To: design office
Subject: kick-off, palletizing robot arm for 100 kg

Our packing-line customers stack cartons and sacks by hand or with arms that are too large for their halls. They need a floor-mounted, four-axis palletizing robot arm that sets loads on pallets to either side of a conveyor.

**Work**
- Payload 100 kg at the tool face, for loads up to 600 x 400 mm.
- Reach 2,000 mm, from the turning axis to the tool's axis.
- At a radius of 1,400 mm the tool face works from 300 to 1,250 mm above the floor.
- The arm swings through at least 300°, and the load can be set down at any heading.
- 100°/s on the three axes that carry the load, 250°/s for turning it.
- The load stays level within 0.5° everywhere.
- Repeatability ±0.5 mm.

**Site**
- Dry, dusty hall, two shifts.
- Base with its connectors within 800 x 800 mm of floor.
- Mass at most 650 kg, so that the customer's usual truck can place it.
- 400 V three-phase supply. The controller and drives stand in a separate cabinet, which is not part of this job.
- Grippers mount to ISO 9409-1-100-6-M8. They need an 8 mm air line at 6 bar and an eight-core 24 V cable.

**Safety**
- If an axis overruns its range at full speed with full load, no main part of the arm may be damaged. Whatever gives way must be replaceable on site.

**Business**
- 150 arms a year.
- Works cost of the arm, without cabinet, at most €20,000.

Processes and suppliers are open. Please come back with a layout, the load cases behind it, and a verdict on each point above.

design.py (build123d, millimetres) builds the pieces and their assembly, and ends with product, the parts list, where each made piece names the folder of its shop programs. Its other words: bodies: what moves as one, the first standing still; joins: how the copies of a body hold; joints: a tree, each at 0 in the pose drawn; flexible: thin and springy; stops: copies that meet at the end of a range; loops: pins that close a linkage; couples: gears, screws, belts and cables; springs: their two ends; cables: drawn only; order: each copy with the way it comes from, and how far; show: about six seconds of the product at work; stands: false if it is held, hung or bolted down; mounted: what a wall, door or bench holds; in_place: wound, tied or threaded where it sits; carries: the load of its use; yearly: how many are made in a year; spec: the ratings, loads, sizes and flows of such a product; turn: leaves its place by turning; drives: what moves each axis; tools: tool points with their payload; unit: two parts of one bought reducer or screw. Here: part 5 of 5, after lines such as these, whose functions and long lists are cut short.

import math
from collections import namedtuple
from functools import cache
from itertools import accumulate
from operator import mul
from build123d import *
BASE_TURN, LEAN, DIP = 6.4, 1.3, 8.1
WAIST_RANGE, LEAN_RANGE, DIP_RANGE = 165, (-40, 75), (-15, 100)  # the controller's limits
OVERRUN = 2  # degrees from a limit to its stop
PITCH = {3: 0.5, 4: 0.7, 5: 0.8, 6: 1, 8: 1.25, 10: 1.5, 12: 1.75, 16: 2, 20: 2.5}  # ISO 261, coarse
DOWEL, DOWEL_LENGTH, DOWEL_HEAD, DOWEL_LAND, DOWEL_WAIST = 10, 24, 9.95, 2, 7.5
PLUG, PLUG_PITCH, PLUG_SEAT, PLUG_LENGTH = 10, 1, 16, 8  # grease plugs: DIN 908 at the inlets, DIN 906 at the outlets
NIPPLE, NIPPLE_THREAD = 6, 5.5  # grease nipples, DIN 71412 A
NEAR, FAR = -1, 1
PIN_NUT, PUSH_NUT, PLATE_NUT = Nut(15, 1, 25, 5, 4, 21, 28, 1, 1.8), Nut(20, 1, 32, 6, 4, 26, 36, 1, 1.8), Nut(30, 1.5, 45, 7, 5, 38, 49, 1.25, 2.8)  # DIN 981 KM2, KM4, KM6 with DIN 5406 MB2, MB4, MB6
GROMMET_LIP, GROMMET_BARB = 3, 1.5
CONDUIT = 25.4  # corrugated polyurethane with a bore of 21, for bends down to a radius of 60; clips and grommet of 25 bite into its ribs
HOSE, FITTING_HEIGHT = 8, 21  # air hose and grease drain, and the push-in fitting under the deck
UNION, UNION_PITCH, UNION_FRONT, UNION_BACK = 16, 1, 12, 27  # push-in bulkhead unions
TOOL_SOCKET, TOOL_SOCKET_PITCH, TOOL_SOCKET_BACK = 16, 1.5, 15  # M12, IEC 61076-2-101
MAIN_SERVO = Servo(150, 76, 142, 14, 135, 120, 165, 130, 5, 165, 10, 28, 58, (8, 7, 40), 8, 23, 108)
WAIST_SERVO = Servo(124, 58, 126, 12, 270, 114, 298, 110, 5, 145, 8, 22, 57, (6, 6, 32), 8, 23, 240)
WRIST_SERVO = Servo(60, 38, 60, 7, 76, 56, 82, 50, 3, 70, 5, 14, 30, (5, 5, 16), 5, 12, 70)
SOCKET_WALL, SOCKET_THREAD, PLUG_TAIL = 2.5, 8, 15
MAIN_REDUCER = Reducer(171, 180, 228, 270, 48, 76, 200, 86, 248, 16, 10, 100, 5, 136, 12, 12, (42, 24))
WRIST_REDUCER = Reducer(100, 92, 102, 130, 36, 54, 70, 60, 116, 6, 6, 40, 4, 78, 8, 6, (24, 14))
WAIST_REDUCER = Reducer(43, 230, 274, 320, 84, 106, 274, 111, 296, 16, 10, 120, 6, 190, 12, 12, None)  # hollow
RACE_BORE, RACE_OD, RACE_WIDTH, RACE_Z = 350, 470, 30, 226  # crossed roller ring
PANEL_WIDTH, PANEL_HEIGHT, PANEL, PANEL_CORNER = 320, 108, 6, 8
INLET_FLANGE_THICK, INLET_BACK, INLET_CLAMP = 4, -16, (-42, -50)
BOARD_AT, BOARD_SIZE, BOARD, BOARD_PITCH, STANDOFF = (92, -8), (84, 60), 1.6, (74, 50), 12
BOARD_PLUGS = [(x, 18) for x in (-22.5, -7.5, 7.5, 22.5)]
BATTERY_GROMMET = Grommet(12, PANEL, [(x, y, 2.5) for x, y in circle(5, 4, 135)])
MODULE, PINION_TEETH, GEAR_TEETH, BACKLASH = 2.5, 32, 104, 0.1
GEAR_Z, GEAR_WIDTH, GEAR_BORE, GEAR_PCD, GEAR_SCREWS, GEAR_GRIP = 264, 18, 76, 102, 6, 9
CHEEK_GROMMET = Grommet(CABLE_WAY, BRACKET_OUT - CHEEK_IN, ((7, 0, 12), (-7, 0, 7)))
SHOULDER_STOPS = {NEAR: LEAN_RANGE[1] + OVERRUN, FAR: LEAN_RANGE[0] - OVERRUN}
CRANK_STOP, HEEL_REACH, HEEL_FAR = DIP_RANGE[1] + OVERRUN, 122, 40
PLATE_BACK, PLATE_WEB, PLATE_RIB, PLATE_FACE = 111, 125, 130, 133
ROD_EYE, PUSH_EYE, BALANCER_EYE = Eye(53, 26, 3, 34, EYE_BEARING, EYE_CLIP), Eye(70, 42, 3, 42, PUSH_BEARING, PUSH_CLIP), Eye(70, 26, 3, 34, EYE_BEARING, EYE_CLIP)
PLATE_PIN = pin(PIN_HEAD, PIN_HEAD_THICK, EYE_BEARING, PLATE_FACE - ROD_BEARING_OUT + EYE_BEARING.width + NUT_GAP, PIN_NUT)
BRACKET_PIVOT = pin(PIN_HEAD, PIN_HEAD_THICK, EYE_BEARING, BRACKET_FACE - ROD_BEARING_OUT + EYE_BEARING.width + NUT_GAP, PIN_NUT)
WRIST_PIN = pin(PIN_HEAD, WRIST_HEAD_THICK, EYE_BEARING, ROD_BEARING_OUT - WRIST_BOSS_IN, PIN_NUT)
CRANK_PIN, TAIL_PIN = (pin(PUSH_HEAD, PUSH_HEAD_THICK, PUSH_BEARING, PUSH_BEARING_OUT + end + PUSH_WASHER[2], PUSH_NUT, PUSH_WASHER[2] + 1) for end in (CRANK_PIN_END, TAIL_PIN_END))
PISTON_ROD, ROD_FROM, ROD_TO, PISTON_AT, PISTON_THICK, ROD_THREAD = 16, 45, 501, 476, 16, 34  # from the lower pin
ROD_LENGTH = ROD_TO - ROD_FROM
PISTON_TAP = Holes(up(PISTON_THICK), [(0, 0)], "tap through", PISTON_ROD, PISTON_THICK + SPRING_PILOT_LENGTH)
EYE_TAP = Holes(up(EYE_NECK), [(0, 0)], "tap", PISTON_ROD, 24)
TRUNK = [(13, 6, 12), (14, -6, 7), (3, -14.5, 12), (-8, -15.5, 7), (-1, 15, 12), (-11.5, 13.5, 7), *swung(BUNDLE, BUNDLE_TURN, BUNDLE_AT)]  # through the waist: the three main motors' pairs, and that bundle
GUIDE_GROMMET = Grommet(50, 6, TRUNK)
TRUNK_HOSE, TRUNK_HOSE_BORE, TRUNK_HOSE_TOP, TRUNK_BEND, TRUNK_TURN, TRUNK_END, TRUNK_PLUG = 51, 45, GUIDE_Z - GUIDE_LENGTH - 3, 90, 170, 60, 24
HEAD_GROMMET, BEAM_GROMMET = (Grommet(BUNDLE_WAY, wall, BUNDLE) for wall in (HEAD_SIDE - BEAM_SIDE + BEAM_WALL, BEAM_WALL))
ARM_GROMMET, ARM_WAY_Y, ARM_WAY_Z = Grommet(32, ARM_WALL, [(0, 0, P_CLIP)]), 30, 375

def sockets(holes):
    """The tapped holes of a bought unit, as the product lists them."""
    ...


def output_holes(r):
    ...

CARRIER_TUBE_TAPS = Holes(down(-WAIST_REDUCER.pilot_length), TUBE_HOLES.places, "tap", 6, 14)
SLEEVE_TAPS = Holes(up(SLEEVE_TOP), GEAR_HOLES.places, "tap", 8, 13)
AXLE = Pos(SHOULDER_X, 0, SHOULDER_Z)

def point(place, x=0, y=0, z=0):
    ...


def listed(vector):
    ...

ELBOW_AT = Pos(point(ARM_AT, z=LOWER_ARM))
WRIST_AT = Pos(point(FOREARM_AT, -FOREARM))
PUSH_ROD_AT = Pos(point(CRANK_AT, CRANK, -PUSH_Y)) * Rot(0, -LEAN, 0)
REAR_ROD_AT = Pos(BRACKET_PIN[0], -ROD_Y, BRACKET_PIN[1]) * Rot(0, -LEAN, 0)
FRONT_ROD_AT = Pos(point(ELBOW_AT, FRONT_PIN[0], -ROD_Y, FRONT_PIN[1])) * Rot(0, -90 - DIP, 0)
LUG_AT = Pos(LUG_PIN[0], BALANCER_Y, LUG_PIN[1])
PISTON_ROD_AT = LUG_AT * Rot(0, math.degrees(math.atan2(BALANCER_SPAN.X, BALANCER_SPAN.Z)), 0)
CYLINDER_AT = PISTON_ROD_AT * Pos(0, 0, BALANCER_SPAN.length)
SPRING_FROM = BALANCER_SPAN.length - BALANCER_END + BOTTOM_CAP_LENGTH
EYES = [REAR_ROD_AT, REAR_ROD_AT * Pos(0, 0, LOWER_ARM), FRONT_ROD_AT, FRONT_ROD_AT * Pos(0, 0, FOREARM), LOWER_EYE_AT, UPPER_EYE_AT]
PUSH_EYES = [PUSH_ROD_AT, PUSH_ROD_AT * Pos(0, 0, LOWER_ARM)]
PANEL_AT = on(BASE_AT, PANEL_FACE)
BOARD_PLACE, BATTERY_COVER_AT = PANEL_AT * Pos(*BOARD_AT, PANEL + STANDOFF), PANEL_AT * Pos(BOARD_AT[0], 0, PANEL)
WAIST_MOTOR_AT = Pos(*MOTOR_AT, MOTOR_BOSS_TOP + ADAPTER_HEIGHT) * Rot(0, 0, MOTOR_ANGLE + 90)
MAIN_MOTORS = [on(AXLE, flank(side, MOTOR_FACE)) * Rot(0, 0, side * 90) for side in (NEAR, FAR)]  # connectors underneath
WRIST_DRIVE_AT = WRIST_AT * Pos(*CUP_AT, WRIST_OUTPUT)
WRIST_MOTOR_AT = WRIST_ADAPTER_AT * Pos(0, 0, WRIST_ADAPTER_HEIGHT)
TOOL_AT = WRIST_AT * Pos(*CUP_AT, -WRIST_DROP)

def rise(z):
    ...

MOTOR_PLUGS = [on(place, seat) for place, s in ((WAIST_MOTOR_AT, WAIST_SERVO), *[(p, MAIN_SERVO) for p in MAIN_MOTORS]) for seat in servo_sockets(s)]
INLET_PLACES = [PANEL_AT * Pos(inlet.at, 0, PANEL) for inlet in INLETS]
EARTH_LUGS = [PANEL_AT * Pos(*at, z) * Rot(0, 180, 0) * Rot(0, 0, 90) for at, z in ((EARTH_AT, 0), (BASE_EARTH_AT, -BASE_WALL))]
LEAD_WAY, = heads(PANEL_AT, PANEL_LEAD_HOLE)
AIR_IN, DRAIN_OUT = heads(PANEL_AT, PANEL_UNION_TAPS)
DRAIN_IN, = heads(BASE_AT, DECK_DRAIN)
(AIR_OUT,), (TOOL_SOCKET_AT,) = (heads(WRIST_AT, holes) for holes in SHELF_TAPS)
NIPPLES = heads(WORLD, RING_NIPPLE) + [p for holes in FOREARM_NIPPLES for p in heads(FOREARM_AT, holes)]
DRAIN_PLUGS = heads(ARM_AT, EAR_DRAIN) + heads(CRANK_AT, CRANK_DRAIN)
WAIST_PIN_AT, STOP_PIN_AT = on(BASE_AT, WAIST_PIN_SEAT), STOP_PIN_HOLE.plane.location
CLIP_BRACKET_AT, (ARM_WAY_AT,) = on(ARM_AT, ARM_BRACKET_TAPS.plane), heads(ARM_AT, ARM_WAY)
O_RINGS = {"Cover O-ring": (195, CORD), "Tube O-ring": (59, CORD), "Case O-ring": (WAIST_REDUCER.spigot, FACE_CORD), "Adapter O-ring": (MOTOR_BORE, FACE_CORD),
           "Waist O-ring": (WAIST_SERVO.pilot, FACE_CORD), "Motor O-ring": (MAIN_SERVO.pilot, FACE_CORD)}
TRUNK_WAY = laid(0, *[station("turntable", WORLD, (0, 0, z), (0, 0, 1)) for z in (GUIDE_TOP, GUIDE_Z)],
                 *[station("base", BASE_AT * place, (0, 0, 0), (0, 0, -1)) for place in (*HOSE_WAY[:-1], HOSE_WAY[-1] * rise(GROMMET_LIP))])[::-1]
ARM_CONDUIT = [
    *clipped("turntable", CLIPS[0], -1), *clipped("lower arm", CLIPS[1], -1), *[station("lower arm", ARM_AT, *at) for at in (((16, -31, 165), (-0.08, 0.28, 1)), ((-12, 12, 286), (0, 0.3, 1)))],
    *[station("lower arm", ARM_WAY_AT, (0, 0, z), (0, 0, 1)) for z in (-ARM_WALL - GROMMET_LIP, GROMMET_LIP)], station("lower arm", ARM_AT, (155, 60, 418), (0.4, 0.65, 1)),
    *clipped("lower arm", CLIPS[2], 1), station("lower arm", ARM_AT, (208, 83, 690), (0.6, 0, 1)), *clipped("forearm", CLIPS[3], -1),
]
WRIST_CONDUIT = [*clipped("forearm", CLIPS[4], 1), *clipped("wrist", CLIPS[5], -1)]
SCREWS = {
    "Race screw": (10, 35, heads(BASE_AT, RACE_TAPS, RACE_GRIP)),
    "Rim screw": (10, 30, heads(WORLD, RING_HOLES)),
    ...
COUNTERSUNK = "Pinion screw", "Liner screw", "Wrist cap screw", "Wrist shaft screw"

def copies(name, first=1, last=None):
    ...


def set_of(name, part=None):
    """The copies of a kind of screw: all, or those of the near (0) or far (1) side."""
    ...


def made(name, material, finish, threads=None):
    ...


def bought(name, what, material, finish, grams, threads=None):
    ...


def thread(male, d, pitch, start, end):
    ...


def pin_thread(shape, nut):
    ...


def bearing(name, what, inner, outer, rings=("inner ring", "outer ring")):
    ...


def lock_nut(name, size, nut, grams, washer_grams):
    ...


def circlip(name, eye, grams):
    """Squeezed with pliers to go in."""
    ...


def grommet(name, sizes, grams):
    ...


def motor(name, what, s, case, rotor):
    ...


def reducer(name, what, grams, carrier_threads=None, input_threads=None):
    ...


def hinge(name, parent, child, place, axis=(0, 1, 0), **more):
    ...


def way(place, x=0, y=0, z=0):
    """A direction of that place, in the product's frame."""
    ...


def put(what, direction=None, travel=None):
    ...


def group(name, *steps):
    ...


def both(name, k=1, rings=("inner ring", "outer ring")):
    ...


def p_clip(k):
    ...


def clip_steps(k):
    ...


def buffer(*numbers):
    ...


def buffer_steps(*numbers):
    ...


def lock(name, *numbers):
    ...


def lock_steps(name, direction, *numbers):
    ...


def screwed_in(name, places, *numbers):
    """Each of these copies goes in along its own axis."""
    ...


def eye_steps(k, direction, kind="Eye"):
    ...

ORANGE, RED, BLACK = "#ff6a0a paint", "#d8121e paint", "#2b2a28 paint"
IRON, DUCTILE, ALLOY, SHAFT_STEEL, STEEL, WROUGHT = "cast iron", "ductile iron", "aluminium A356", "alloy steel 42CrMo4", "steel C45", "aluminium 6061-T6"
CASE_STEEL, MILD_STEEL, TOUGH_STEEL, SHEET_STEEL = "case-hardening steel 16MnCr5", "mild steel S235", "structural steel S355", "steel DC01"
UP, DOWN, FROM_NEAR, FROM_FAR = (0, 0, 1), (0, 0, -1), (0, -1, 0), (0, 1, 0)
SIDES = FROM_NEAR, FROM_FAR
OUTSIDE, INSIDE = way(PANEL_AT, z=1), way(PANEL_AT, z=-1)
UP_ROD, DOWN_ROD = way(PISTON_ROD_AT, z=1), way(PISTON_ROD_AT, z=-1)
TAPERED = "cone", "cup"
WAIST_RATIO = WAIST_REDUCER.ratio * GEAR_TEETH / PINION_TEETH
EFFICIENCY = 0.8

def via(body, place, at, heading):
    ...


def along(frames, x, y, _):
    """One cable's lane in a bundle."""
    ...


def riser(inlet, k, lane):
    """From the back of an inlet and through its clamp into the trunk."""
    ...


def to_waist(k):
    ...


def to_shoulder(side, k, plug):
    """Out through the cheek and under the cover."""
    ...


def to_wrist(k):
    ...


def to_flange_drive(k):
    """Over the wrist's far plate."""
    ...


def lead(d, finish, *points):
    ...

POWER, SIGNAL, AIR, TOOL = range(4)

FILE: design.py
# Supply, from the controller's cabinet, which also holds the mains switch and fuses, the four servo drives, the brake outputs, the tool's inputs and outputs and the stop circuit (it cuts the drives and drops the brakes):
#   power inlet   waist, shoulder and crank drives: 3 x 400 V, 10 A rated and 30 A peak each, on the nine 40 A pins, by one cable each of 4 x 2.5 + 2 x 0.75 mm2 (12 mm)
#                 flange drive: 3 x 230 V, 2.8 A rated and 8.4 A peak, on three of the twelve 10 A pins, by a cable of 4 x 0.75 + 2 x 0.34 mm2 (9 mm)
#                 brakes: 24 V, 0.9 A each (flange 0.3 A), on eight of the 10 A pins, by the pair in each motor's cable
#                 protective earth: to each motor by its cable's fourth core, and to panel and base by a lug each
#   signal inlet  four absolute encoders: 5 V, 0.15 A each and a serial pair to their drives, which also reports the motor's thermal protector, on 24 pins, by one screened cable each of 3 x 2 x 0.2 mm2 (7 mm)
#                 gripper: 24 V, 2 A and six valve or sensor lines, on eight pins, by a cable of 8 x 0.25 mm2 (7 mm) to the tool socket on the wrist
#   air union     gripper: 6 bar, by a hose of 8 x 5.5 to the union on the wrist
#   battery board 3.6 V, 0.1 mA to each encoder's turn counter, by a lead that joins the third pair of its cable at the inlet; the cell is changed under its own cover, with the controller on
# All cables are robot cables that bear 180 degrees of twist a metre. The last two entries are the conduits round the wrist's bundle.
CABLES = [
    lead(12, "black rubber", riser(POWER, 1, 0), to_waist(POWER)), lead(7, "black rubber", riser(SIGNAL, 0, 1), to_waist(SIGNAL)),
    lead(12, "black rubber", riser(POWER, 2, 2), to_shoulder(NEAR, POWER, 3)), lead(7, "black rubber", riser(SIGNAL, 2, 3), to_shoulder(NEAR, SIGNAL, 2)),
    lead(12, "black rubber", riser(POWER, 0, 4), to_shoulder(FAR, POWER, 4)), lead(7, "black rubber", riser(SIGNAL, 3, 5), to_shoulder(FAR, SIGNAL, 5)),
    lead(9, "black rubber", riser(POWER, 3, 6), to_wrist(POWER), to_flange_drive(POWER)), lead(7, "black rubber", riser(SIGNAL, 4, 7), to_wrist(SIGNAL), to_flange_drive(SIGNAL)),
    lead(HOSE, "black plastic", [via("base", AIR_IN, (0, 0, -UNION_BACK), DOWN)], along(TRUNK_WAY, *TRUNK[8]), to_wrist(AIR), [via("wrist", WRIST_AT, (-149, 81, 20), (-1, -0.15, 0.35)), via("wrist", AIR_OUT, (0, 0, -UNION_BACK), UP)]),
    lead(7, "black rubber", riser(SIGNAL, 1, 9), to_wrist(TOOL), [via("wrist", WRIST_AT, (-132, 77, 6), (-1, 0, 0)), via("wrist", TOOL_SOCKET_AT, (0, 0, -TOOL_SOCKET_BACK), UP)]),
    lead(HOSE, "white plastic", [via("base", DRAIN_IN, (0, 0, FITTING_HEIGHT), UP), via("base", DRAIN_IN, (31, 6, FITTING_HEIGHT + 32), (1, 0.2, 0)), via("base", DRAIN_OUT, (0, 0, -UNION_BACK), UP)]),  # the waist's grease drain
    *[lead(4, "#9cc21e plastic", [via("base", lug, (16, 0, 2.4), (1, 0, 0)), *[via("base", PANEL_AT, *bend) for bend in bends], via("base", INLET_PLACES[POWER], (x, 0, INLET_BACK), UP)])
      for lug, bends, x in zip(EARTH_LUGS, ([((-68, 8, -18), (0, 0, -1)), ((-83, 4, -32), (-1, -0.28, 0))], [((-147, 33, -31), (0, 0, -1)), ((-138, 16, -46), (0.6, -1, 0.2))]), (14, -14))],
    *[lead(d, "red plastic", [via("base", BOARD_PLACE, (*plug, BOARD + 7), UP), via("base", LEAD_WAY, ((plug[0] + x) / 2, y / 2 - 9.5, 31), (x - plug[0], 19 + y, 0)), via("base", LEAD_WAY, (x, y, 20), DOWN),
                              via("base", LEAD_WAY, (x, y, -PANEL - GROMMET_LIP), DOWN), via("base", PANEL_AT, (62, 18 - 4 * k, -32), (-1, -0.5, 0)), via("base", PANEL_AT, (0, 6 - 4 * k, -32), (-1, 0, 0)),
                              via("base", INLET_PLACES[SIGNAL], (15, 6 - 4 * k, INLET_BACK), UP)])
      for k, (plug, (x, y, d)) in enumerate(zip(BOARD_PLUGS, BATTERY_GROMMET.cables))],
    *[lead(CONDUIT, "black plastic", [[body, listed(at), listed(heading)] for body, at, heading in conduit]) for conduit in (ARM_CONDUIT, WRIST_CONDUIT)],
]

product = {
    "name": "Four-axis palletizing robot, 100 kg, 2,000 mm",
    "yearly": 150,
    "pieces": {
        **made("Base", IRON, ORANGE), **made("Bearing ring", DUCTILE, ORANGE), **made("Turntable", DUCTILE, ORANGE),
        **made("Lower arm", ALLOY, ORANGE), **made("Forearm", ALLOY, ORANGE), **made("Wrist bracket", DUCTILE, ORANGE),
        **made("Crank", DUCTILE, RED), **made("Triangular plate", DUCTILE, ORANGE),
        **made("Push rod", DUCTILE, ORANGE), **made("Rear rod", DUCTILE, ORANGE), **made("Front rod", DUCTILE, ORANGE),
        **made("Reducer cover", IRON, ORANGE), **made("Crank hub", STEEL, "blackened steel"), **made("Bearing liner", STEEL, "zinc steel"),
        **made("Centre gear", SHAFT_STEEL, "steel"), **made("Waist pinion", CASE_STEEL, "steel"), **made("Pinion washer", STEEL, "blackened steel"),
        **made("Cable tube", STEEL, "blackened steel"), **made("Waist adapter", WROUGHT, "anodised aluminium"), **made("Wrist adapter", WROUGHT, "anodised aluminium"),
        **made("Elbow shaft", SHAFT_STEEL, ORANGE), **made("Balancer stub", SHAFT_STEEL, ORANGE), **made("Wrist shaft", SHAFT_STEEL, "blackened steel"), **made("Wrist cap", STEEL, ORANGE),
        **made("Elbow spacer", STEEL, "blackened steel"), **made("Plate spacer", STEEL, "blackened steel"), **made("Wrist spacer", STEEL, "blackened steel"),
        **made("Push spacer", STEEL, "blackened steel"), **made("Rod spacer", STEEL, "blackened steel"), **made("Pin spacer", STEEL, "blackened steel"), **made("Nut spacer", STEEL, "blackened steel"),
        **made("Waist stop pin", TOUGH_STEEL, ORANGE), **made("Crank stop pin", TOUGH_STEEL, "blackened steel"), **made("Clip bracket", MILD_STEEL, ORANGE),
        **made("Short pin", SHAFT_STEEL, ORANGE, pin_thread(PLATE_PIN, PIN_NUT)), **made("Bracket pin", SHAFT_STEEL, ORANGE, pin_thread(BRACKET_PIVOT, PIN_NUT)), **made("Wrist pin", SHAFT_STEEL, ORANGE, pin_thread(WRIST_PIN, PIN_NUT)),
        **made("Crank pin", SHAFT_STEEL, RED, pin_thread(CRANK_PIN, PUSH_NUT)), **made("Tail pin", SHAFT_STEEL, RED, pin_thread(TAIL_PIN, PUSH_NUT)), **made("Tool flange", STEEL, "blackened steel"),
        **made("Balancer eye", STEEL, RED, sockets(EYE_TAP)), **made("Top cap", MILD_STEEL, ORANGE), **made("Bottom cap", MILD_STEEL, ORANGE), **made("Balancer tube", MILD_STEEL, ORANGE),
        **made("Piston", IRON, "cast iron", sockets(PISTON_TAP)), **made("Balancer spring", "spring steel", "blackened steel"),
        **made("Piston rod", STEEL, "chrome", [thread(True, PISTON_ROD, PITCH[PISTON_ROD], (0, 0, z), (0, 0, z + ROD_THREAD)) for z in (0, ROD_LENGTH - ROD_THREAD)]),
        **made("Connector panel", MILD_STEEL, ORANGE), **made("Floor plate", SHEET_STEEL, BLACK), **made("Battery board", "FR4", "green plastic"),
        **made("Waist shim", SHEET_STEEL, "blackened steel"), **made("Elbow shim", SHEET_STEEL, "blackened steel"), **made("Wrist shim", SHEET_STEEL, "blackened steel"),
        **made("Cable guide", "PA12", "black plastic"), **made("Battery cover", "PA12", "black plastic"),
        **motor("Waist", "AC servo motor 124 square, 400 V 3.8 kW, 15 N m at 2500 rpm, 45 N m peak, with 24 V 20 N m spring brake, shaft seal, thermal protector and multi-turn absolute encoder", WAIST_SERVO, 11500, 4000),
        **motor("Main", "AC servo motor 150 square, 400 V 4 kW, 12.7 N m at 3000 rpm, 38 N m peak, with 24 V 18 N m spring brake, shaft seal, thermal protector and multi-turn absolute encoder", MAIN_SERVO, 10000, 3500),
        **motor("Wrist", "AC servo motor 60 square, 230 V 400 W, 1.27 N m, 3.8 N m peak, 5000 rpm, with 24 V 1.5 N m spring brake, thermal protector and multi-turn absolute encoder", WRIST_SERVO, 1100, 400),
        **reducer("Waist", "hollow cycloidal reducer for an outer bearing (no main bearings, carrier floats 0.3 each way), with output seal, ratio 43, rated 1960 N m", (18000, 24000, 2000), sockets(output_holes(WAIST_REDUCER)) + sockets(CARRIER_TUBE_TAPS), sockets(SLEEVE_TAPS)),
        **reducer("Main", "two-stage cycloidal reducer with main bearings and output seal, ratio 171, rated 1960 N m", (12500, 13500, 500)),
        **reducer("Wrist", "compact cycloidal reducer with main bearings, sealed and greased for life, ratio 100, rated 170 N m", (1700, 2000, 80), sockets(output_holes(WRIST_REDUCER))),
        **bearing("Waist bearing", "sealed crossed roller bearing 350 x 470 x 30, bolted inner ring, grease groove in the outer ring, static 290 kN", 8200, 8900),
        **bearing("Crank bearing", "thin section ball bearing 61826-2RS, 130 x 165 x 18", 520, 410),
        **bearing("Load bearing", "deep groove ball bearing 6206-2RS, 30 x 62 x 16", 100, 100),
        **bearing("Plate bearing", "deep groove ball bearing 6006-2RS, 30 x 55 x 13", 60, 60),
        **bearing("Eye bearing", "double-row angular contact ball bearing 3203-2RS, 17 x 40 x 17.5", 45, 52),
        **bearing("Push bearing", "sealed double-row full-complement cylindrical roller bearing SL04 5006, 30 x 55 x 34, static 70 kN", 220, 130),
        **bearing("Elbow bearing", "taper roller bearing 30210, 50 x 90 x 21.75", 362, 178, TAPERED),
        **bearing("Wrist bearing", "taper roller bearing 32006, 30 x 55 x 17", 114, 56, TAPERED),
        **bought("Tube seal", "rotary shaft seal 60 x 80 x 8, type A, nbr", "rubber", "black rubber", 39),
        **bought("Elbow seal", "rotary shaft seal 60 x 90 x 8, type A, nbr", "rubber", "black rubber", 55),
        **bought("Wrist seal", "rotary shaft seal 40 x 55 x 7, type A, nbr", "rubber", "black rubber", 18),
        **circlip("Eye circlip", ROD_EYE, 5), **circlip("Push circlip", PUSH_EYE, 9.5),
        **lock_nut("Pin", 2, PIN_NUT, 10, 2.5), **lock_nut("Push", 4, PUSH_NUT, 19, 3.5), **lock_nut("Plate", 6, PLATE_NUT, 43, 8),
        **bought("Plate cap", "pressed steel hub cap for a bore of 55", "steel DC01", ORANGE, 36),
        **bought("Grease plug", "screw plug DIN908 M10x1, steel, hexagon socket 5", "mild steel S235", "blackened steel", 7.3, [thread(True, PLUG, PLUG_PITCH, (0, 0, -1.5), (0, 0, -8))]),
        **bought("Drain plug", "taper screw plug DIN906 M10x1, steel, hexagon socket 5", "mild steel S235", "blackened steel", 3.6, [thread(True, PLUG, PLUG_PITCH, (0, 0, 0), (0, 0, -PLUG_LENGTH))]),
        **bought("Grease nipple", "grease nipple DIN 71412 A, M6", "mild steel S235", "zinc steel", 3, [thread(True, NIPPLE, PITCH[NIPPLE], (0, 0, 0), (0, 0, -NIPPLE_THREAD))]),
        **bought("Buffer", "stop pad 64 x 34 x 40 of polyurethane rubber, 90 Shore A, bonded to a steel plate of 4 with two holes for M6, 450 J", "rubber", "black rubber", 150),
        **bought("Trunk hose", "smooth-bore polyurethane rubber hose 45 x 51 with a spiral, 1.03 m, packed with cable grease", "rubber", "black rubber", 560),
        **bought("Trunk plug", f"split rubber cable plug for a bore of {TRUNK_HOSE_BORE}, cables {', '.join(str(d) for *_, d in TRUNK)}", "rubber", "black rubber", 35),
        **bought("Saddle", "two-hole pipe clip (saddle clamp) for 50, band 20 x 2, for M6", "mild steel S235", "zinc steel", 55),
        **bought("Rod bush", "flanged sintered bush 16 x 22 x 16, flange 28 x 3", "sintered bronze", "bronze", 24),
        **bought("Rod wiper", "metal-cased rod wiper 16 x 26 x 5, nbr", "rubber", "black rubber", 5),
        "Guide ring": {"bought": "piston guide strip 9.5 x 1.5 of bronze-filled PTFE, cut to length for a bore of 122", "material": "PTFE", "finish": "brown plastic", "grams": 16, "flexible": True},
        **bought("Standoff", "board spacer M3 x 12, hexagon 5.5, tapped through", "brass C360", "brass", 2, [thread(False, 3, PITCH[3], (0, 0, 0), (0, 0, STANDOFF))]),
        **bought("Earth lug", "crimp eye M5 for a 4 mm2 earth wire", "copper", "tin", 1.8),
        **bought("Lock washer", "toothed lock washer DIN 6798 A5", "spring steel", "zinc steel", 0.2),
        **grommet("Guide", GUIDE_GROMMET, 20), **grommet("Cheek", CHEEK_GROMMET, 46), **grommet("Arm", ARM_GROMMET, 12), **grommet("Head", HEAD_GROMMET, 16), **grommet("Beam", BEAM_GROMMET, 10), **grommet("Battery", BATTERY_GROMMET, 2),
        **bought("P-clip band", "rubber-lined retaining clamp DIN 3016, 25/12, for M5", "zinc steel", "zinc steel", 9.5),
        **bought("P-clip liner", "rubber-lined retaining clamp DIN 3016, 25/12, for M5", "rubber", "black rubber", 2.5),
        **bought("Power inlet", "modular rectangular bulkhead connector size 10B with two end levers, 9 pins 690 V 40 A, 12 pins 690 V 10 A and earth, with cable clamp", "aluminium A380", "grey paint", 320),
        **bought("Signal inlet", "rectangular bulkhead connector size 10B with two end levers, 42 pins and shield, 250 V 10 A, with cable clamp", "aluminium A380", "grey paint", 270),
        **bought("Tool socket", "screw-in socket M12, A-coded, 8-pole 30 V 2 A, thread M16 x 1.5", "brass C360", "nickel", 20, [thread(True, TOOL_SOCKET, TOOL_SOCKET_PITCH, (0, 0, 0), (0, 0, -TOOL_SOCKET_BACK))]),
        **bought("Bulkhead union", "push-in bulkhead union for 8 mm tube, thread M16 x 1, 10 bar", "brass C360", "nickel", 36, [thread(True, UNION, UNION_PITCH, (0, 0, 0), (0, 0, 3 - UNION_BACK))]),
        **bought("Drain fitting", "push-in fitting M10 x 1, 8 mm tube, straight, 10 bar", "brass C360", "nickel", 14, [thread(True, PLUG, PLUG_PITCH, (0, 0, 0), (0, 0, -6))]),
        **bought("Blanking plug", "blanking plug for an 8 mm push-in fitting", "PA6", "black plastic", 2),
        **bought("Motor plug", "keyed circular plug M23 with cable gland, 630 V 30 A power or encoder insert", "zinc", "black plastic", 90, [thread(False, MAIN_SERVO.socket, 1, (0, 0, 0), (0, 0, SOCKET_THREAD))]),
        **bought("Wrist plug", "keyed circular plug M12 with cable gland, 6-pole 630 V 12 A power or encoder insert", "zinc", "black plastic", 25, [thread(False, WRIST_SERVO.socket, 1, (0, 0, 0), (0, 0, SOCKET_THREAD))]),
        **{name: {"bought": f"ORING {inside}x{cord}"} for name, (inside, cord) in O_RINGS.items()},  # NBR
        "Push washer": {"bought": "ISO7089 M20"},
        **bought("Dowel", f"diamond locating pin {DOWEL} x {DOWEL_LENGTH}, hardened and ground, shank p6, head {DOWEL_HEAD} with lands of {DOWEL_LAND}", "tool steel O1", "steel", 12),
        "Rod nut": {"bought": "ISO4035 M16"},
        "Saddle nut": {"bought": "ISO4032 M6", "finish": "zinc steel"},
        **{name: {"bought": f"ISO{10642 if name in COUNTERSUNK else 4762} M{d}x{length}", "finish": "zinc steel"} for name, (d, length, _) in SCREWS.items()},
    },
    "bodies": {
        "base": ["Base-1"],
        "turntable": ["Turntable-1", "Bearing ring-1", "Waist bearing outer ring-1", "Waist reducer case-1", "Tube seal-1", "Waist adapter-1", "Waist motor-1", "Bracket pin-1", "Short pin-3", *lock("Pin", 1, 5),
                      "Eye bearing inner ring-1", "Eye bearing inner ring-5", *copies("Main reducer case", 1, 2), *copies("Cover O-ring", 1, 2), *copies("Reducer cover", 1, 2), *copies("Main motor", 1, 2), *copies("Motor plug", 1, 6),
                      *copies("Grease plug", 1, 3), "Grease nipple-1", *copies("Cheek grommet", 1, 2), *copies("Motor O-ring", 1, 2), "Case O-ring-1", "Adapter O-ring-1", "Waist O-ring-1",
                      "Pin spacer-1", "Pin spacer-4", "Nut spacer-1", "Nut spacer-4", "Dowel-6", "Crank stop pin-1", "Cable guide-1", "Guide grommet-1", *p_clip(1), *buffer(1, 2, 3), *set_of("Guide screw"),
                      *set_of("Rim screw"), *set_of("Waist case screw"), *set_of("Waist motor screw"), *set_of("Cover screw"), *set_of("Motor screw")],
        "centre gear": ["Centre gear-1", "Waist reducer input-1", *set_of("Gear screw")],
        "waist rotor": ["Waist rotor-1", "Waist key-1", "Waist pinion-1", "Pinion washer-1", "Pinion screw-1"],
        "arm rotor": ["Main rotor-1", "Main key-1", "Main reducer input-1", "Input gear screw-1"],
        "crank rotor": ["Main rotor-2", "Main key-2", "Main reducer input-2", "Input gear screw-2"],
        "lower arm": ["Lower arm-1", "Main reducer carrier-1", "Dowel-2", "Crank bearing outer ring-1", "Elbow shaft-1", "Balancer stub-1", "Elbow spacer-1", "Plate spacer-1", *lock("Plate", 1), *lock("Pin", 6), "Nut spacer-5", "Eye bearing inner ring-6",
                      *copies("Elbow bearing cone", 1, 2), "Load bearing inner ring-1", "Plate bearing inner ring-1", "Elbow shim-1", "Bearing liner-1", "Drain plug-1", "Arm grommet-1", *p_clip(2), *p_clip(3), *buffer(4, 5),
                      "Clip bracket-1", *set_of("Clip bracket screw"), *set_of("Output screw"), *set_of("Liner screw"), *set_of("Elbow screw"), *set_of("Tie screw")],
        "crank": ["Crank-1", "Crank hub-1", "Main reducer carrier-2", "Crank bearing inner ring-1", "Crank pin-1", *lock("Push", 1), "Push washer-1", "Push spacer-1", "Push bearing inner ring-1", "Drain plug-2",
                  *copies("Dowel", 3, 5), *set_of("Hub output screw"), *set_of("Hub screw")],
        "push rod": ["Push rod-1", *copies("Push bearing outer ring", 1, 2), *copies("Push circlip", 1, 2)],
        "forearm": ["Forearm-1", "Head grommet-1", "Beam grommet-1", *p_clip(4), *p_clip(5), *copies("Grease nipple", 2, 3), "Tail pin-1", *lock("Push", 2), "Push washer-2", "Push spacer-2", "Push bearing inner ring-2",
                    *copies("Elbow bearing cup", 1, 2), *copies("Elbow seal", 1, 2), *copies("Wrist bearing cup", 1, 2), *copies("Wrist seal", 1, 2)],
        "plate": ["Triangular plate-1", "Load bearing outer ring-1", "Plate bearing outer ring-1", "Plate cap-1", *copies("Short pin", 1, 2), *lock("Pin", 2, 3), *copies("Pin spacer", 2, 3), *copies("Nut spacer", 2, 3),
                  *copies("Eye bearing inner ring", 2, 3)],
        "rear rod": ["Rear rod-1", *copies("Eye bearing outer ring", 1, 2), *copies("Eye circlip", 1, 2)],
        "front rod": ["Front rod-1", *copies("Eye bearing outer ring", 3, 4), *copies("Eye circlip", 3, 4)],
        "wrist": ["Wrist bracket-1", "Wrist shaft-1", "Wrist spacer-1", "Wrist pin-1", *lock("Pin", 4), "Rod spacer-1", "Eye bearing inner ring-4", "Wrist reducer case-1", "Wrist adapter-1", "Wrist motor-1", *copies("Wrist cap", 1, 2),
                  *copies("Wrist bearing cone", 1, 2), *copies("Wrist plug", 1, 2), *copies("Wrist shim", 1, 2), *p_clip(6), "Bulkhead union-3", "Tool socket-1",
                  *set_of("Wrist cap screw"), *set_of("Wrist shaft screw"), *set_of("Wrist drive screw"), *set_of("Wrist motor screw")],
        "wrist rotor": ["Wrist rotor-1", "Wrist key-1", "Wrist reducer input-1", "Wrist gear screw-1"],
        "flange": ["Tool flange-1", "Wrist reducer carrier-1", *set_of("Flange screw")],
        "balancer": ["Balancer tube-1", "Top cap-1", "Bottom cap-1", "Rod bush-1", "Rod wiper-1", "Balancer spring-1", "Balancer eye-2", "Eye bearing outer ring-6", "Eye circlip-6", "Eye screw-1", *set_of("Cap screw")],
        "piston rod": ["Piston rod-1", "Piston-1", "Guide ring-1", "Balancer eye-1", "Eye bearing outer ring-5", "Eye circlip-5", *copies("Rod nut", 1, 2)],
    },
    # The faces on the reducers' outputs, the waist's shim, the hub's face on the crank and the heads of the output screws are sealed with anaerobic flange sealant.
    "joins": [
        ["Bottom cap-1", "Balancer tube-1", "weld"],  # MAG, all round
        *[[saddle, "Trunk hose-1", "clamp"] for saddle in copies("Saddle", 1, 3)],
        *[[a, b, "press"] for a, b in [
            ("Tube seal-1", "Turntable-1"), ("Bearing liner-1", "Lower arm-1"), ("Crank bearing inner ring-1", "Crank hub-1"), ("Rod bush-1", "Bottom cap-1"), ("Rod wiper-1", "Bottom cap-1"),
            ("Guide grommet-1", "Cable guide-1"), ("Arm grommet-1", "Lower arm-1"), ("Head grommet-1", "Forearm-1"), ("Beam grommet-1", "Forearm-1"), *[(name, "Turntable-1") for name in copies("Cheek grommet", 1, 2)],
            ("Battery grommet-1", "Connector panel-1"), ("Blanking plug-1", "Bulkhead union-2"), ("Load bearing inner ring-1", "Elbow shaft-1"), ("Plate bearing inner ring-1", "Elbow shaft-1"),
            ("Waist stop pin-1", "Base-1"), ("Crank stop pin-1", "Turntable-1"), ("Trunk plug-1", "Trunk hose-1"),
            *zip(copies("Dowel", 1, 6), ("Base-1", "Lower arm-1", "Crank hub-1", "Crank-1", "Crank-1", "Bearing ring-1")),
            *[(f"{name}-{k}", "Forearm-1") for name in ("Elbow bearing cup", "Elbow seal", "Wrist bearing cup", "Wrist seal") for k in (1, 2)],
            *[(ring, "Triangular plate-1") for ring in ("Load bearing outer ring-1", "Plate bearing outer ring-1", "Plate cap-1")],
            *[(ring, "Push rod-1") for ring in copies("Push bearing outer ring", 1, 2)],
            *zip(copies("Eye bearing outer ring", 1, 6), ("Rear rod-1", "Rear rod-1", "Front rod-1", "Front rod-1", "Balancer eye-1", "Balancer eye-2")),
        ]],
    ],
    # The ranges are the controller's. It also keeps the tool above the floor, and the angle between lower arm and forearm within 35 and 137.3 degrees, which gives the radius of 2,000 mm.
    # Beyond them lie the stops: a pin for both ends of the waist and one for the crank's way up; buffers at both ends of the shoulder, under the crank, and at both ends of the angle between the arms.
    "joints": [
        hinge("waist", "base", "turntable", rise(RACE_Z + RACE_WIDTH / 2), UP, range=[BASE_TURN - WAIST_RANGE, BASE_TURN + WAIST_RANGE]),
        hinge("shoulder", "turntable", "lower arm", AXLE, FROM_NEAR, range=[end - LEAN for end in LEAN_RANGE], after={"crank": 20 - DIP}),
        hinge("crank", "turntable", "crank", AXLE, FROM_NEAR, range=[end - DIP for end in DIP_RANGE], after={"shoulder": 40 - LEAN}),
        hinge("flange", "wrist", "flange", WRIST_DRIVE_AT, UP, range=[-360, 360]),
        hinge("elbow", "lower arm", "forearm", ELBOW_AT),
        hinge("push rod", "crank", "push rod", PUSH_ROD_AT),
        hinge("plate", "lower arm", "plate", ELBOW_AT * Pos(0, -PLATE_BACK, 0)),
        hinge("rear rod", "turntable", "rear rod", REAR_ROD_AT),
        hinge("wrist", "forearm", "wrist", WRIST_AT),
        hinge("front rod", "plate", "front rod", FRONT_ROD_AT),
        hinge("balancer", "lower arm", "balancer", CYLINDER_AT),
        {"name": "piston rod", "type": "slide", "on": "balancer", "moves": "piston rod", "at": listed(point(PISTON_ROD_AT, z=SPRING_FROM)), "axis": DOWN_ROD, "range": [-1, 175]},
        hinge("centre gear", "turntable", "centre gear", rise(GEAR_Z), UP),
        hinge("waist rotor", "turntable", "waist rotor", WAIST_MOTOR_AT, UP),
        hinge("arm rotor", "turntable", "arm rotor", MAIN_MOTORS[0], FROM_NEAR),
        hinge("crank rotor", "turntable", "crank rotor", MAIN_MOTORS[1], FROM_NEAR),
        hinge("wrist rotor", "wrist", "wrist rotor", WRIST_MOTOR_AT, UP),
    ],
    "stops": [{"joint": joint, "at": at, "between": pair} for joint, at, *pair in [
        *[("waist", BASE_TURN + sense * (WAIST_RANGE + OVERRUN), "Bearing ring-1", "Waist stop pin-1") for sense in (1, -1)],
        ("shoulder", SHOULDER_STOPS[NEAR] - LEAN, "Lower arm-1", "Buffer-1"), ("shoulder", SHOULDER_STOPS[FAR] - LEAN, "Lower arm-1", "Buffer-2"),
        ("crank", DIP_RANGE[0] - OVERRUN - DIP, "Crank-1", "Buffer-3"), ("crank", CRANK_STOP - DIP, "Crank-1", "Crank stop pin-1")]],
    "loops": [{"between": pair, "at": listed(place.position), "axis": [0, 1, 0]} for pair, place in [
        (["push rod", "forearm"], PUSH_EYES[1]), (["rear rod", "plate"], EYES[1]), (["front rod", "wrist"], EYES[3]), (["piston rod", "turntable"], LUG_AT)]],
    "couples": [
        {"follows": "centre gear", "drive": "waist", "ratio": -WAIST_REDUCER.ratio, "between": ["Waist reducer input-1", "Waist reducer carrier-1"], "unit": True},
        {"follows": "waist rotor", "drive": "centre gear", "ratio": -GEAR_TEETH / PINION_TEETH, "between": ["Waist pinion-1", "Centre gear-1"]},
        {"follows": "arm rotor", "drive": "shoulder", "ratio": MAIN_REDUCER.ratio, "between": ["Main reducer input-1", "Main reducer carrier-1"], "unit": True},
        {"follows": "crank rotor", "drive": "crank", "ratio": MAIN_REDUCER.ratio, "between": ["Main reducer input-2", "Main reducer carrier-2"], "unit": True},
        {"follows": "wrist rotor", "drive": "flange", "ratio": WRIST_REDUCER.ratio, "between": ["Wrist reducer input-1", "Wrist reducer carrier-1"], "unit": True},
    ],
    # The parallelograms share the load of 100 kg: at most 1,390 N m on the shoulder, of which the balancer leaves 770, 950 N m on the crank, and 305 N m on the levelling rods.
    "drives": [
        {"joint": "waist", "by": ["Waist motor-1", "Waist rotor-1"], "rated": round(15 * WAIST_RATIO * EFFICIENCY, -1), "peak": 4900, "speed": 100, "brake": True},
        {"joint": "shoulder", "by": ["Main motor-1", "Main rotor-1"], "rated": round(12.7 * MAIN_REDUCER.ratio * EFFICIENCY, -1), "peak": 4900, "speed": 100, "brake": True},
        {"joint": "crank", "by": ["Main motor-2", "Main rotor-2"], "rated": round(12.7 * MAIN_REDUCER.ratio * EFFICIENCY, -1), "peak": 4900, "speed": 100, "brake": True},
        {"joint": "flange", "by": ["Wrist motor-1", "Wrist rotor-1"], "rated": 100, "peak": 300, "speed": 250, "brake": True},
    ],
    "tools": [{"on": "Tool flange-1", "at": listed(TOOL_AT.position), "payload_kg": 100}],
    "carries": [{"on": ["Tool flange-1"], "newtons": 981}],
    "springs": [{"copy": "Balancer spring-1", "from": ["balancer", listed(point(PISTON_ROD_AT, z=SPRING_FROM))], "to": ["piston rod", listed(point(PISTON_ROD_AT, z=PISTON_AT))]}],
    "cables": CABLES,
    "order": [
        put("Base-1"),
        put("Dowel-1", UP, 120), put("Waist shim-1", UP, 120), put("Drain fitting-1", DOWN, 150), put("Waist stop pin-1", way(WAIST_PIN_AT, z=1), 60),
        group("waist bearing", put("Bearing ring-1"), put("Dowel-6", UP, 30), *screwed_in("Grease nipple", NIPPLES, 1), put(both("Waist bearing"), UP, 60)),
        put("@waist bearing", UP, 60),
        put(set_of("Race screw"), UP, 70),
        group("waist reducer", put(both("Waist reducer", 1, ("case", "carrier", "input"))), put("Centre gear-1", UP, 30), put(set_of("Gear screw"), UP, 40)),
        group("turntable", put("Turntable-1"), put("Crank stop pin-1", way(STOP_PIN_AT, z=1), 90), put("Tube seal-1", DOWN, 50), put("Case O-ring-1", DOWN, 30), put("@waist reducer", DOWN, 60), put(set_of("Waist case screw"), DOWN, 130)),
        put("@turntable", UP, 160),
        *[{"put": [name], "path": [[0, 0, -38], listed((place.position.X / 2, place.position.Y / 2, 0))]} for name, place in zip(set_of("Rim screw"), SCREWS["Rim screw"][2])],
        put(set_of("Deck screw"), DOWN, 180),
        group("cable tube", put("Cable tube-1"), put("Tube O-ring-1", UP, 170)),
        put("@cable tube", DOWN, 320),
        put(set_of("Tube screw"), DOWN, 170),
        put("Cable guide-1", UP, 60), put(set_of("Guide screw"), UP, 40), put("Guide grommet-1", UP, 30), *clip_steps(1), *buffer_steps(1, 2, 3),
        put(["Adapter O-ring-1", "Grease plug-1"], UP, 30), put("Waist adapter-1", UP, 30), put("Waist O-ring-1", UP, 20),
        *[put(f"Cheek grommet-{k}", side, 80) for k, side in enumerate(SIDES, 1)],
        group("waist motor", put(["Waist motor-1", "Waist rotor-1"]), put("Waist key-1", way(WAIST_MOTOR_AT, 1), 90), put("Waist pinion-1", DOWN, 70), put("Pinion washer-1", DOWN, 20), put("Pinion screw-1", DOWN, 40)),
        put("@waist motor", UP, 100),
        put(set_of("Waist motor screw"), UP, 330),
        group("crank hub", put("Crank hub-1"), put("Dowel-3", FROM_FAR, 30), put(both("Crank bearing"), FROM_NEAR, 40)),
        group("crank", put("Crank-1"), *screwed_in("Drain plug", DRAIN_PLUGS, 2)),
        group("push rod", put("Push rod-1"), *eye_steps(1, FROM_FAR, "Push"), *eye_steps(2, FROM_FAR, "Push"), put("Crank pin-1", FROM_NEAR, 110), put(copies("Push spacer", 1, 2), FROM_FAR, 70)),

        group("lower arm", put("Lower arm-1"), put("Dowel-2", FROM_NEAR, 30), *screwed_in("Drain plug", DRAIN_PLUGS, 1), *buffer_steps(4, 5), *clip_steps(2), put("Arm grommet-1", way(ARM_WAY_AT, z=1), 30),
              put("Clip bracket-1", FROM_FAR, 15), put(set_of("Clip bracket screw"), FROM_FAR, 25), *clip_steps(3),
              put("@crank", DOWN, 220), put(copies("Dowel", 4, 5), FROM_FAR, 90), put("Bearing liner-1", FROM_FAR, 70), put(set_of("Liner screw"), FROM_FAR, 30), put("@crank hub", FROM_FAR, 80), put(set_of("Hub screw"), FROM_FAR, 100),
              put("@push rod", FROM_NEAR, 70), put("Push washer-1", FROM_FAR, 15), *lock_steps("Push", FROM_FAR, 1)),
        put("@lower arm", UP, 400),
        *[step for k, side in enumerate(SIDES, 1) for step in (
            group(f"main reducer {k}", put(both("Main reducer", k, ("case", "carrier"))), put(f"Cover O-ring-{k}", side, 20)),
            put(f"@main reducer {k}", side, 200),
            put(set_of(("Output screw", "Hub output screw")[k - 1]), side, 140),
            put(f"Reducer cover-{k}", side, 120),
            put([*set_of("Cover screw", k - 1), f"Grease plug-{k + 1}", f"Motor O-ring-{k}"], side, 110),
            group(f"main motor {k}", put([f"Main motor-{k}", f"Main rotor-{k}"]), put(f"Main key-{k}", way(MAIN_MOTORS[k - 1], 1), 110), put(f"Main reducer input-{k}", SIDES[-k], 70), put(f"Input gear screw-{k}", SIDES[-k], 90)),
            put(f"@main motor {k}", side, 200),
            put(set_of("Motor screw", k - 1), side, 200))],
        group("forearm", put("Forearm-1"), put(["Head grommet-1", "Beam grommet-1"], FROM_FAR, 30), *screwed_in("Grease nipple", NIPPLES, 2, 3),
              put(both("Elbow bearing", 1, TAPERED), FROM_NEAR, 50), put("Elbow spacer-1", FROM_FAR, 90), put(both("Elbow bearing", 2, TAPERED), FROM_FAR, 50),
              put(both("Wrist bearing", 1, TAPERED), FROM_NEAR, 50), put("Wrist spacer-1", FROM_FAR, 90), put(both("Wrist bearing", 2, TAPERED), FROM_FAR, 50),
              *[put([f"Elbow seal-{k}", f"Wrist seal-{k}"], side, 30) for k, side in enumerate(SIDES, 1)]),
        put("@forearm", UP, 300),
        put("Elbow shaft-1", FROM_NEAR, 160), put(set_of("Elbow screw", 0), FROM_NEAR, 90),
        put("Elbow shim-1", FROM_FAR, 20), put("Balancer stub-1", FROM_FAR, 60), put(set_of("Tie screw"), FROM_FAR, 110), put(set_of("Elbow screw", 1), FROM_FAR, 120),
        put("Tail pin-1", FROM_NEAR, 130), put("Push washer-2", FROM_FAR, 15), *lock_steps("Push", FROM_FAR, 2),
        group("plate", put("Triangular plate-1"), put(both("Load bearing"), FROM_FAR, 30), put("Plate spacer-1", FROM_NEAR, 40), put(both("Plate bearing"), FROM_NEAR, 30)),
        put("@plate", FROM_NEAR, 70), *lock_steps("Plate", FROM_NEAR, 1), put("Plate cap-1", FROM_NEAR, 20),
        group("wrist motor", put(["Wrist motor-1", "Wrist rotor-1"]), put("Wrist key-1", (1, 0, 0), 50), put("Wrist reducer input-1", DOWN, 40), put("Wrist gear screw-1", DOWN, 50)),
        group("wrist", put("Wrist bracket-1"), put(both("Wrist reducer", 1, ("case", "carrier")), UP, 280), put("Wrist adapter-1", UP, 220), put(set_of("Wrist drive screw"), UP, 250),
              put("@wrist motor", UP, 240), put(set_of("Wrist motor screw"), UP, 190), put("Tool flange-1", DOWN, 30), put(set_of("Flange screw"), DOWN, 50), put(["Bulkhead union-3", "Tool socket-1"], DOWN, 70)),
        put("@wrist", (-1, 0, 0), 150),
        group("wrist shaft", put("Wrist cap-1"), put(["Wrist shim-1", "Wrist shaft-1"], FROM_FAR, 40), put("Wrist shaft screw-1", FROM_NEAR, 50)),
        put("@wrist shaft", FROM_NEAR, 130), put("Wrist shim-2", FROM_FAR, 20), put("Wrist cap-2", FROM_FAR, 40), put("Wrist shaft screw-2", FROM_FAR, 50),
        *[put(set_of("Wrist cap screw", k), side, 50) for k, side in enumerate(SIDES)],
        group("rear rod", put("Rear rod-1"), *eye_steps(1, FROM_FAR), *eye_steps(2, FROM_FAR), put(copies("Pin spacer", 1, 2), FROM_NEAR, 20), put(copies("Nut spacer", 1, 2), FROM_FAR, 20)),
        put("@rear rod", (1, 0, 0), 200),
        put(["Bracket pin-1", "Short pin-1"], FROM_NEAR, 80), *[{"put": copies(name, 1, 2), "path": [[0, 8, 0], [-60, 0, 120]]} for name in ("Pin tab washer", "Pin nut")],
        group("front rod", put("Front rod-1"), *eye_steps(3, FROM_FAR), *eye_steps(4, FROM_FAR), put(["Rod spacer-1", "Nut spacer-3"], FROM_FAR, 20), put("Pin spacer-3", FROM_NEAR, 20)),
        put("@front rod", UP, 150),
        put(["Short pin-2", "Wrist pin-1"], FROM_NEAR, 80), *lock_steps("Pin", FROM_FAR, 3, 4),
        group("piston", put("Piston rod-1"), put("Piston-1", UP_ROD, 40), put("Rod nut-2", UP_ROD, 30), {**put("Guide ring-1"), "in_place": "wound"}),
        group("top cap", put("Balancer eye-2"), *eye_steps(6, FROM_NEAR), put("Top cap-1", DOWN_ROD, 20), put("Eye screw-1", DOWN_ROD, 60)),
        group("lower eye", put("Balancer eye-1"), *eye_steps(5, FROM_NEAR), put("Pin spacer-4", FROM_FAR, 20), put("Nut spacer-4", FROM_NEAR, 20)),
        group("balancer", put("Balancer tube-1"), put("Bottom cap-1", DOWN_ROD, 30), put("Rod bush-1", UP_ROD, 430), put("Rod wiper-1", DOWN_ROD, 20), put("Balancer spring-1", UP_ROD, 420), put("@piston", UP_ROD, 500),
              put("Rod nut-1", DOWN_ROD, 40), put("@lower eye", DOWN_ROD, 40), put("@top cap", UP_ROD, 40),
              *[put(name, way(place, z=1), 30) for name, place in zip(set_of("Cap screw"), SCREWS["Cap screw"][2])]),
        {**put("@balancer", FROM_FAR, 100), "turn": {"at": listed(CYLINDER_AT.position), "axis": [0, 1, 0], "angle": 15}},  # hung on the stub, then swung in behind the lug
        put(["Short pin-3", "Nut spacer-5"], FROM_FAR, 80), *lock_steps("Pin", FROM_FAR, 6), *lock_steps("Pin", FROM_NEAR, 5),
        *[put(copies("Motor plug", k + 1, k + 2), way(MOTOR_PLUGS[k], z=1), 15) for k in (0, 2, 4)],
        put(copies("Wrist plug", 1, 2), DOWN, 9),
        *clip_steps(4), *clip_steps(5), *clip_steps(6),
        put("Earth lug-2", INSIDE, 20), put("Lock washer-2", INSIDE, 20), put("Earth screw-2", INSIDE, 20),
        group("panel", put("Connector panel-1"), put(["Power inlet-1", "Signal inlet-1", *copies("Bulkhead union", 1, 2), "Battery grommet-1", *copies("Standoff", 1, 4)], OUTSIDE, 60), put([*set_of("Inlet screw"), "Blanking plug-1"], OUTSIDE, 50),
              put([*set_of("Standoff screw"), "Earth lug-1"], INSIDE, 20), put("Lock washer-1", INSIDE, 20), put("Earth screw-1", INSIDE, 30), put("Battery board-1", OUTSIDE, 20), put(set_of("Board screw"), OUTSIDE, 20)),
        put("@panel", OUTSIDE, 70),
        put(set_of("Panel screw"), OUTSIDE, 30), put("Battery cover-1", OUTSIDE, 50), put(set_of("Battery cover screw"), OUTSIDE, 50),
        group("floor", put("Floor plate-1"), put("Trunk hose-1", UP, 30), put("Trunk plug-1", way(TRUNK_WAY[0][1], z=-1), 30), put(copies("Saddle", 1, 3), UP, 60), put(set_of("Saddle screw"), DOWN, 20), put(copies("Saddle nut", 1, 6), UP, 60)),
        put("@floor", DOWN, 280), put(set_of("Floor screw"), DOWN, 30),
    ],
    "show": [
        {"move": {"waist": -45, "shoulder": 40, "crank": 42}, "seconds": 1.3},
        {"move": {"shoulder": 5, "crank": -5}, "seconds": 1},
        {"move": {"waist": 125, "flange": 180}, "seconds": 1.8},
        {"move": {"shoulder": 62, "crank": 24}, "seconds": 1.1},
        {"move": {"shoulder": 10, "crank": 0}, "seconds": 0.9},
        {"move": {"waist": 0, "shoulder": 0, "flange": 0}, "seconds": 1.4},
    ],
    "stands": False,
    "mounted": ["Base-1"],
    "spec": {"grams": 555000, "volts": 400, "mates": [["Tool flange-1", "PCD 100"]]},
}
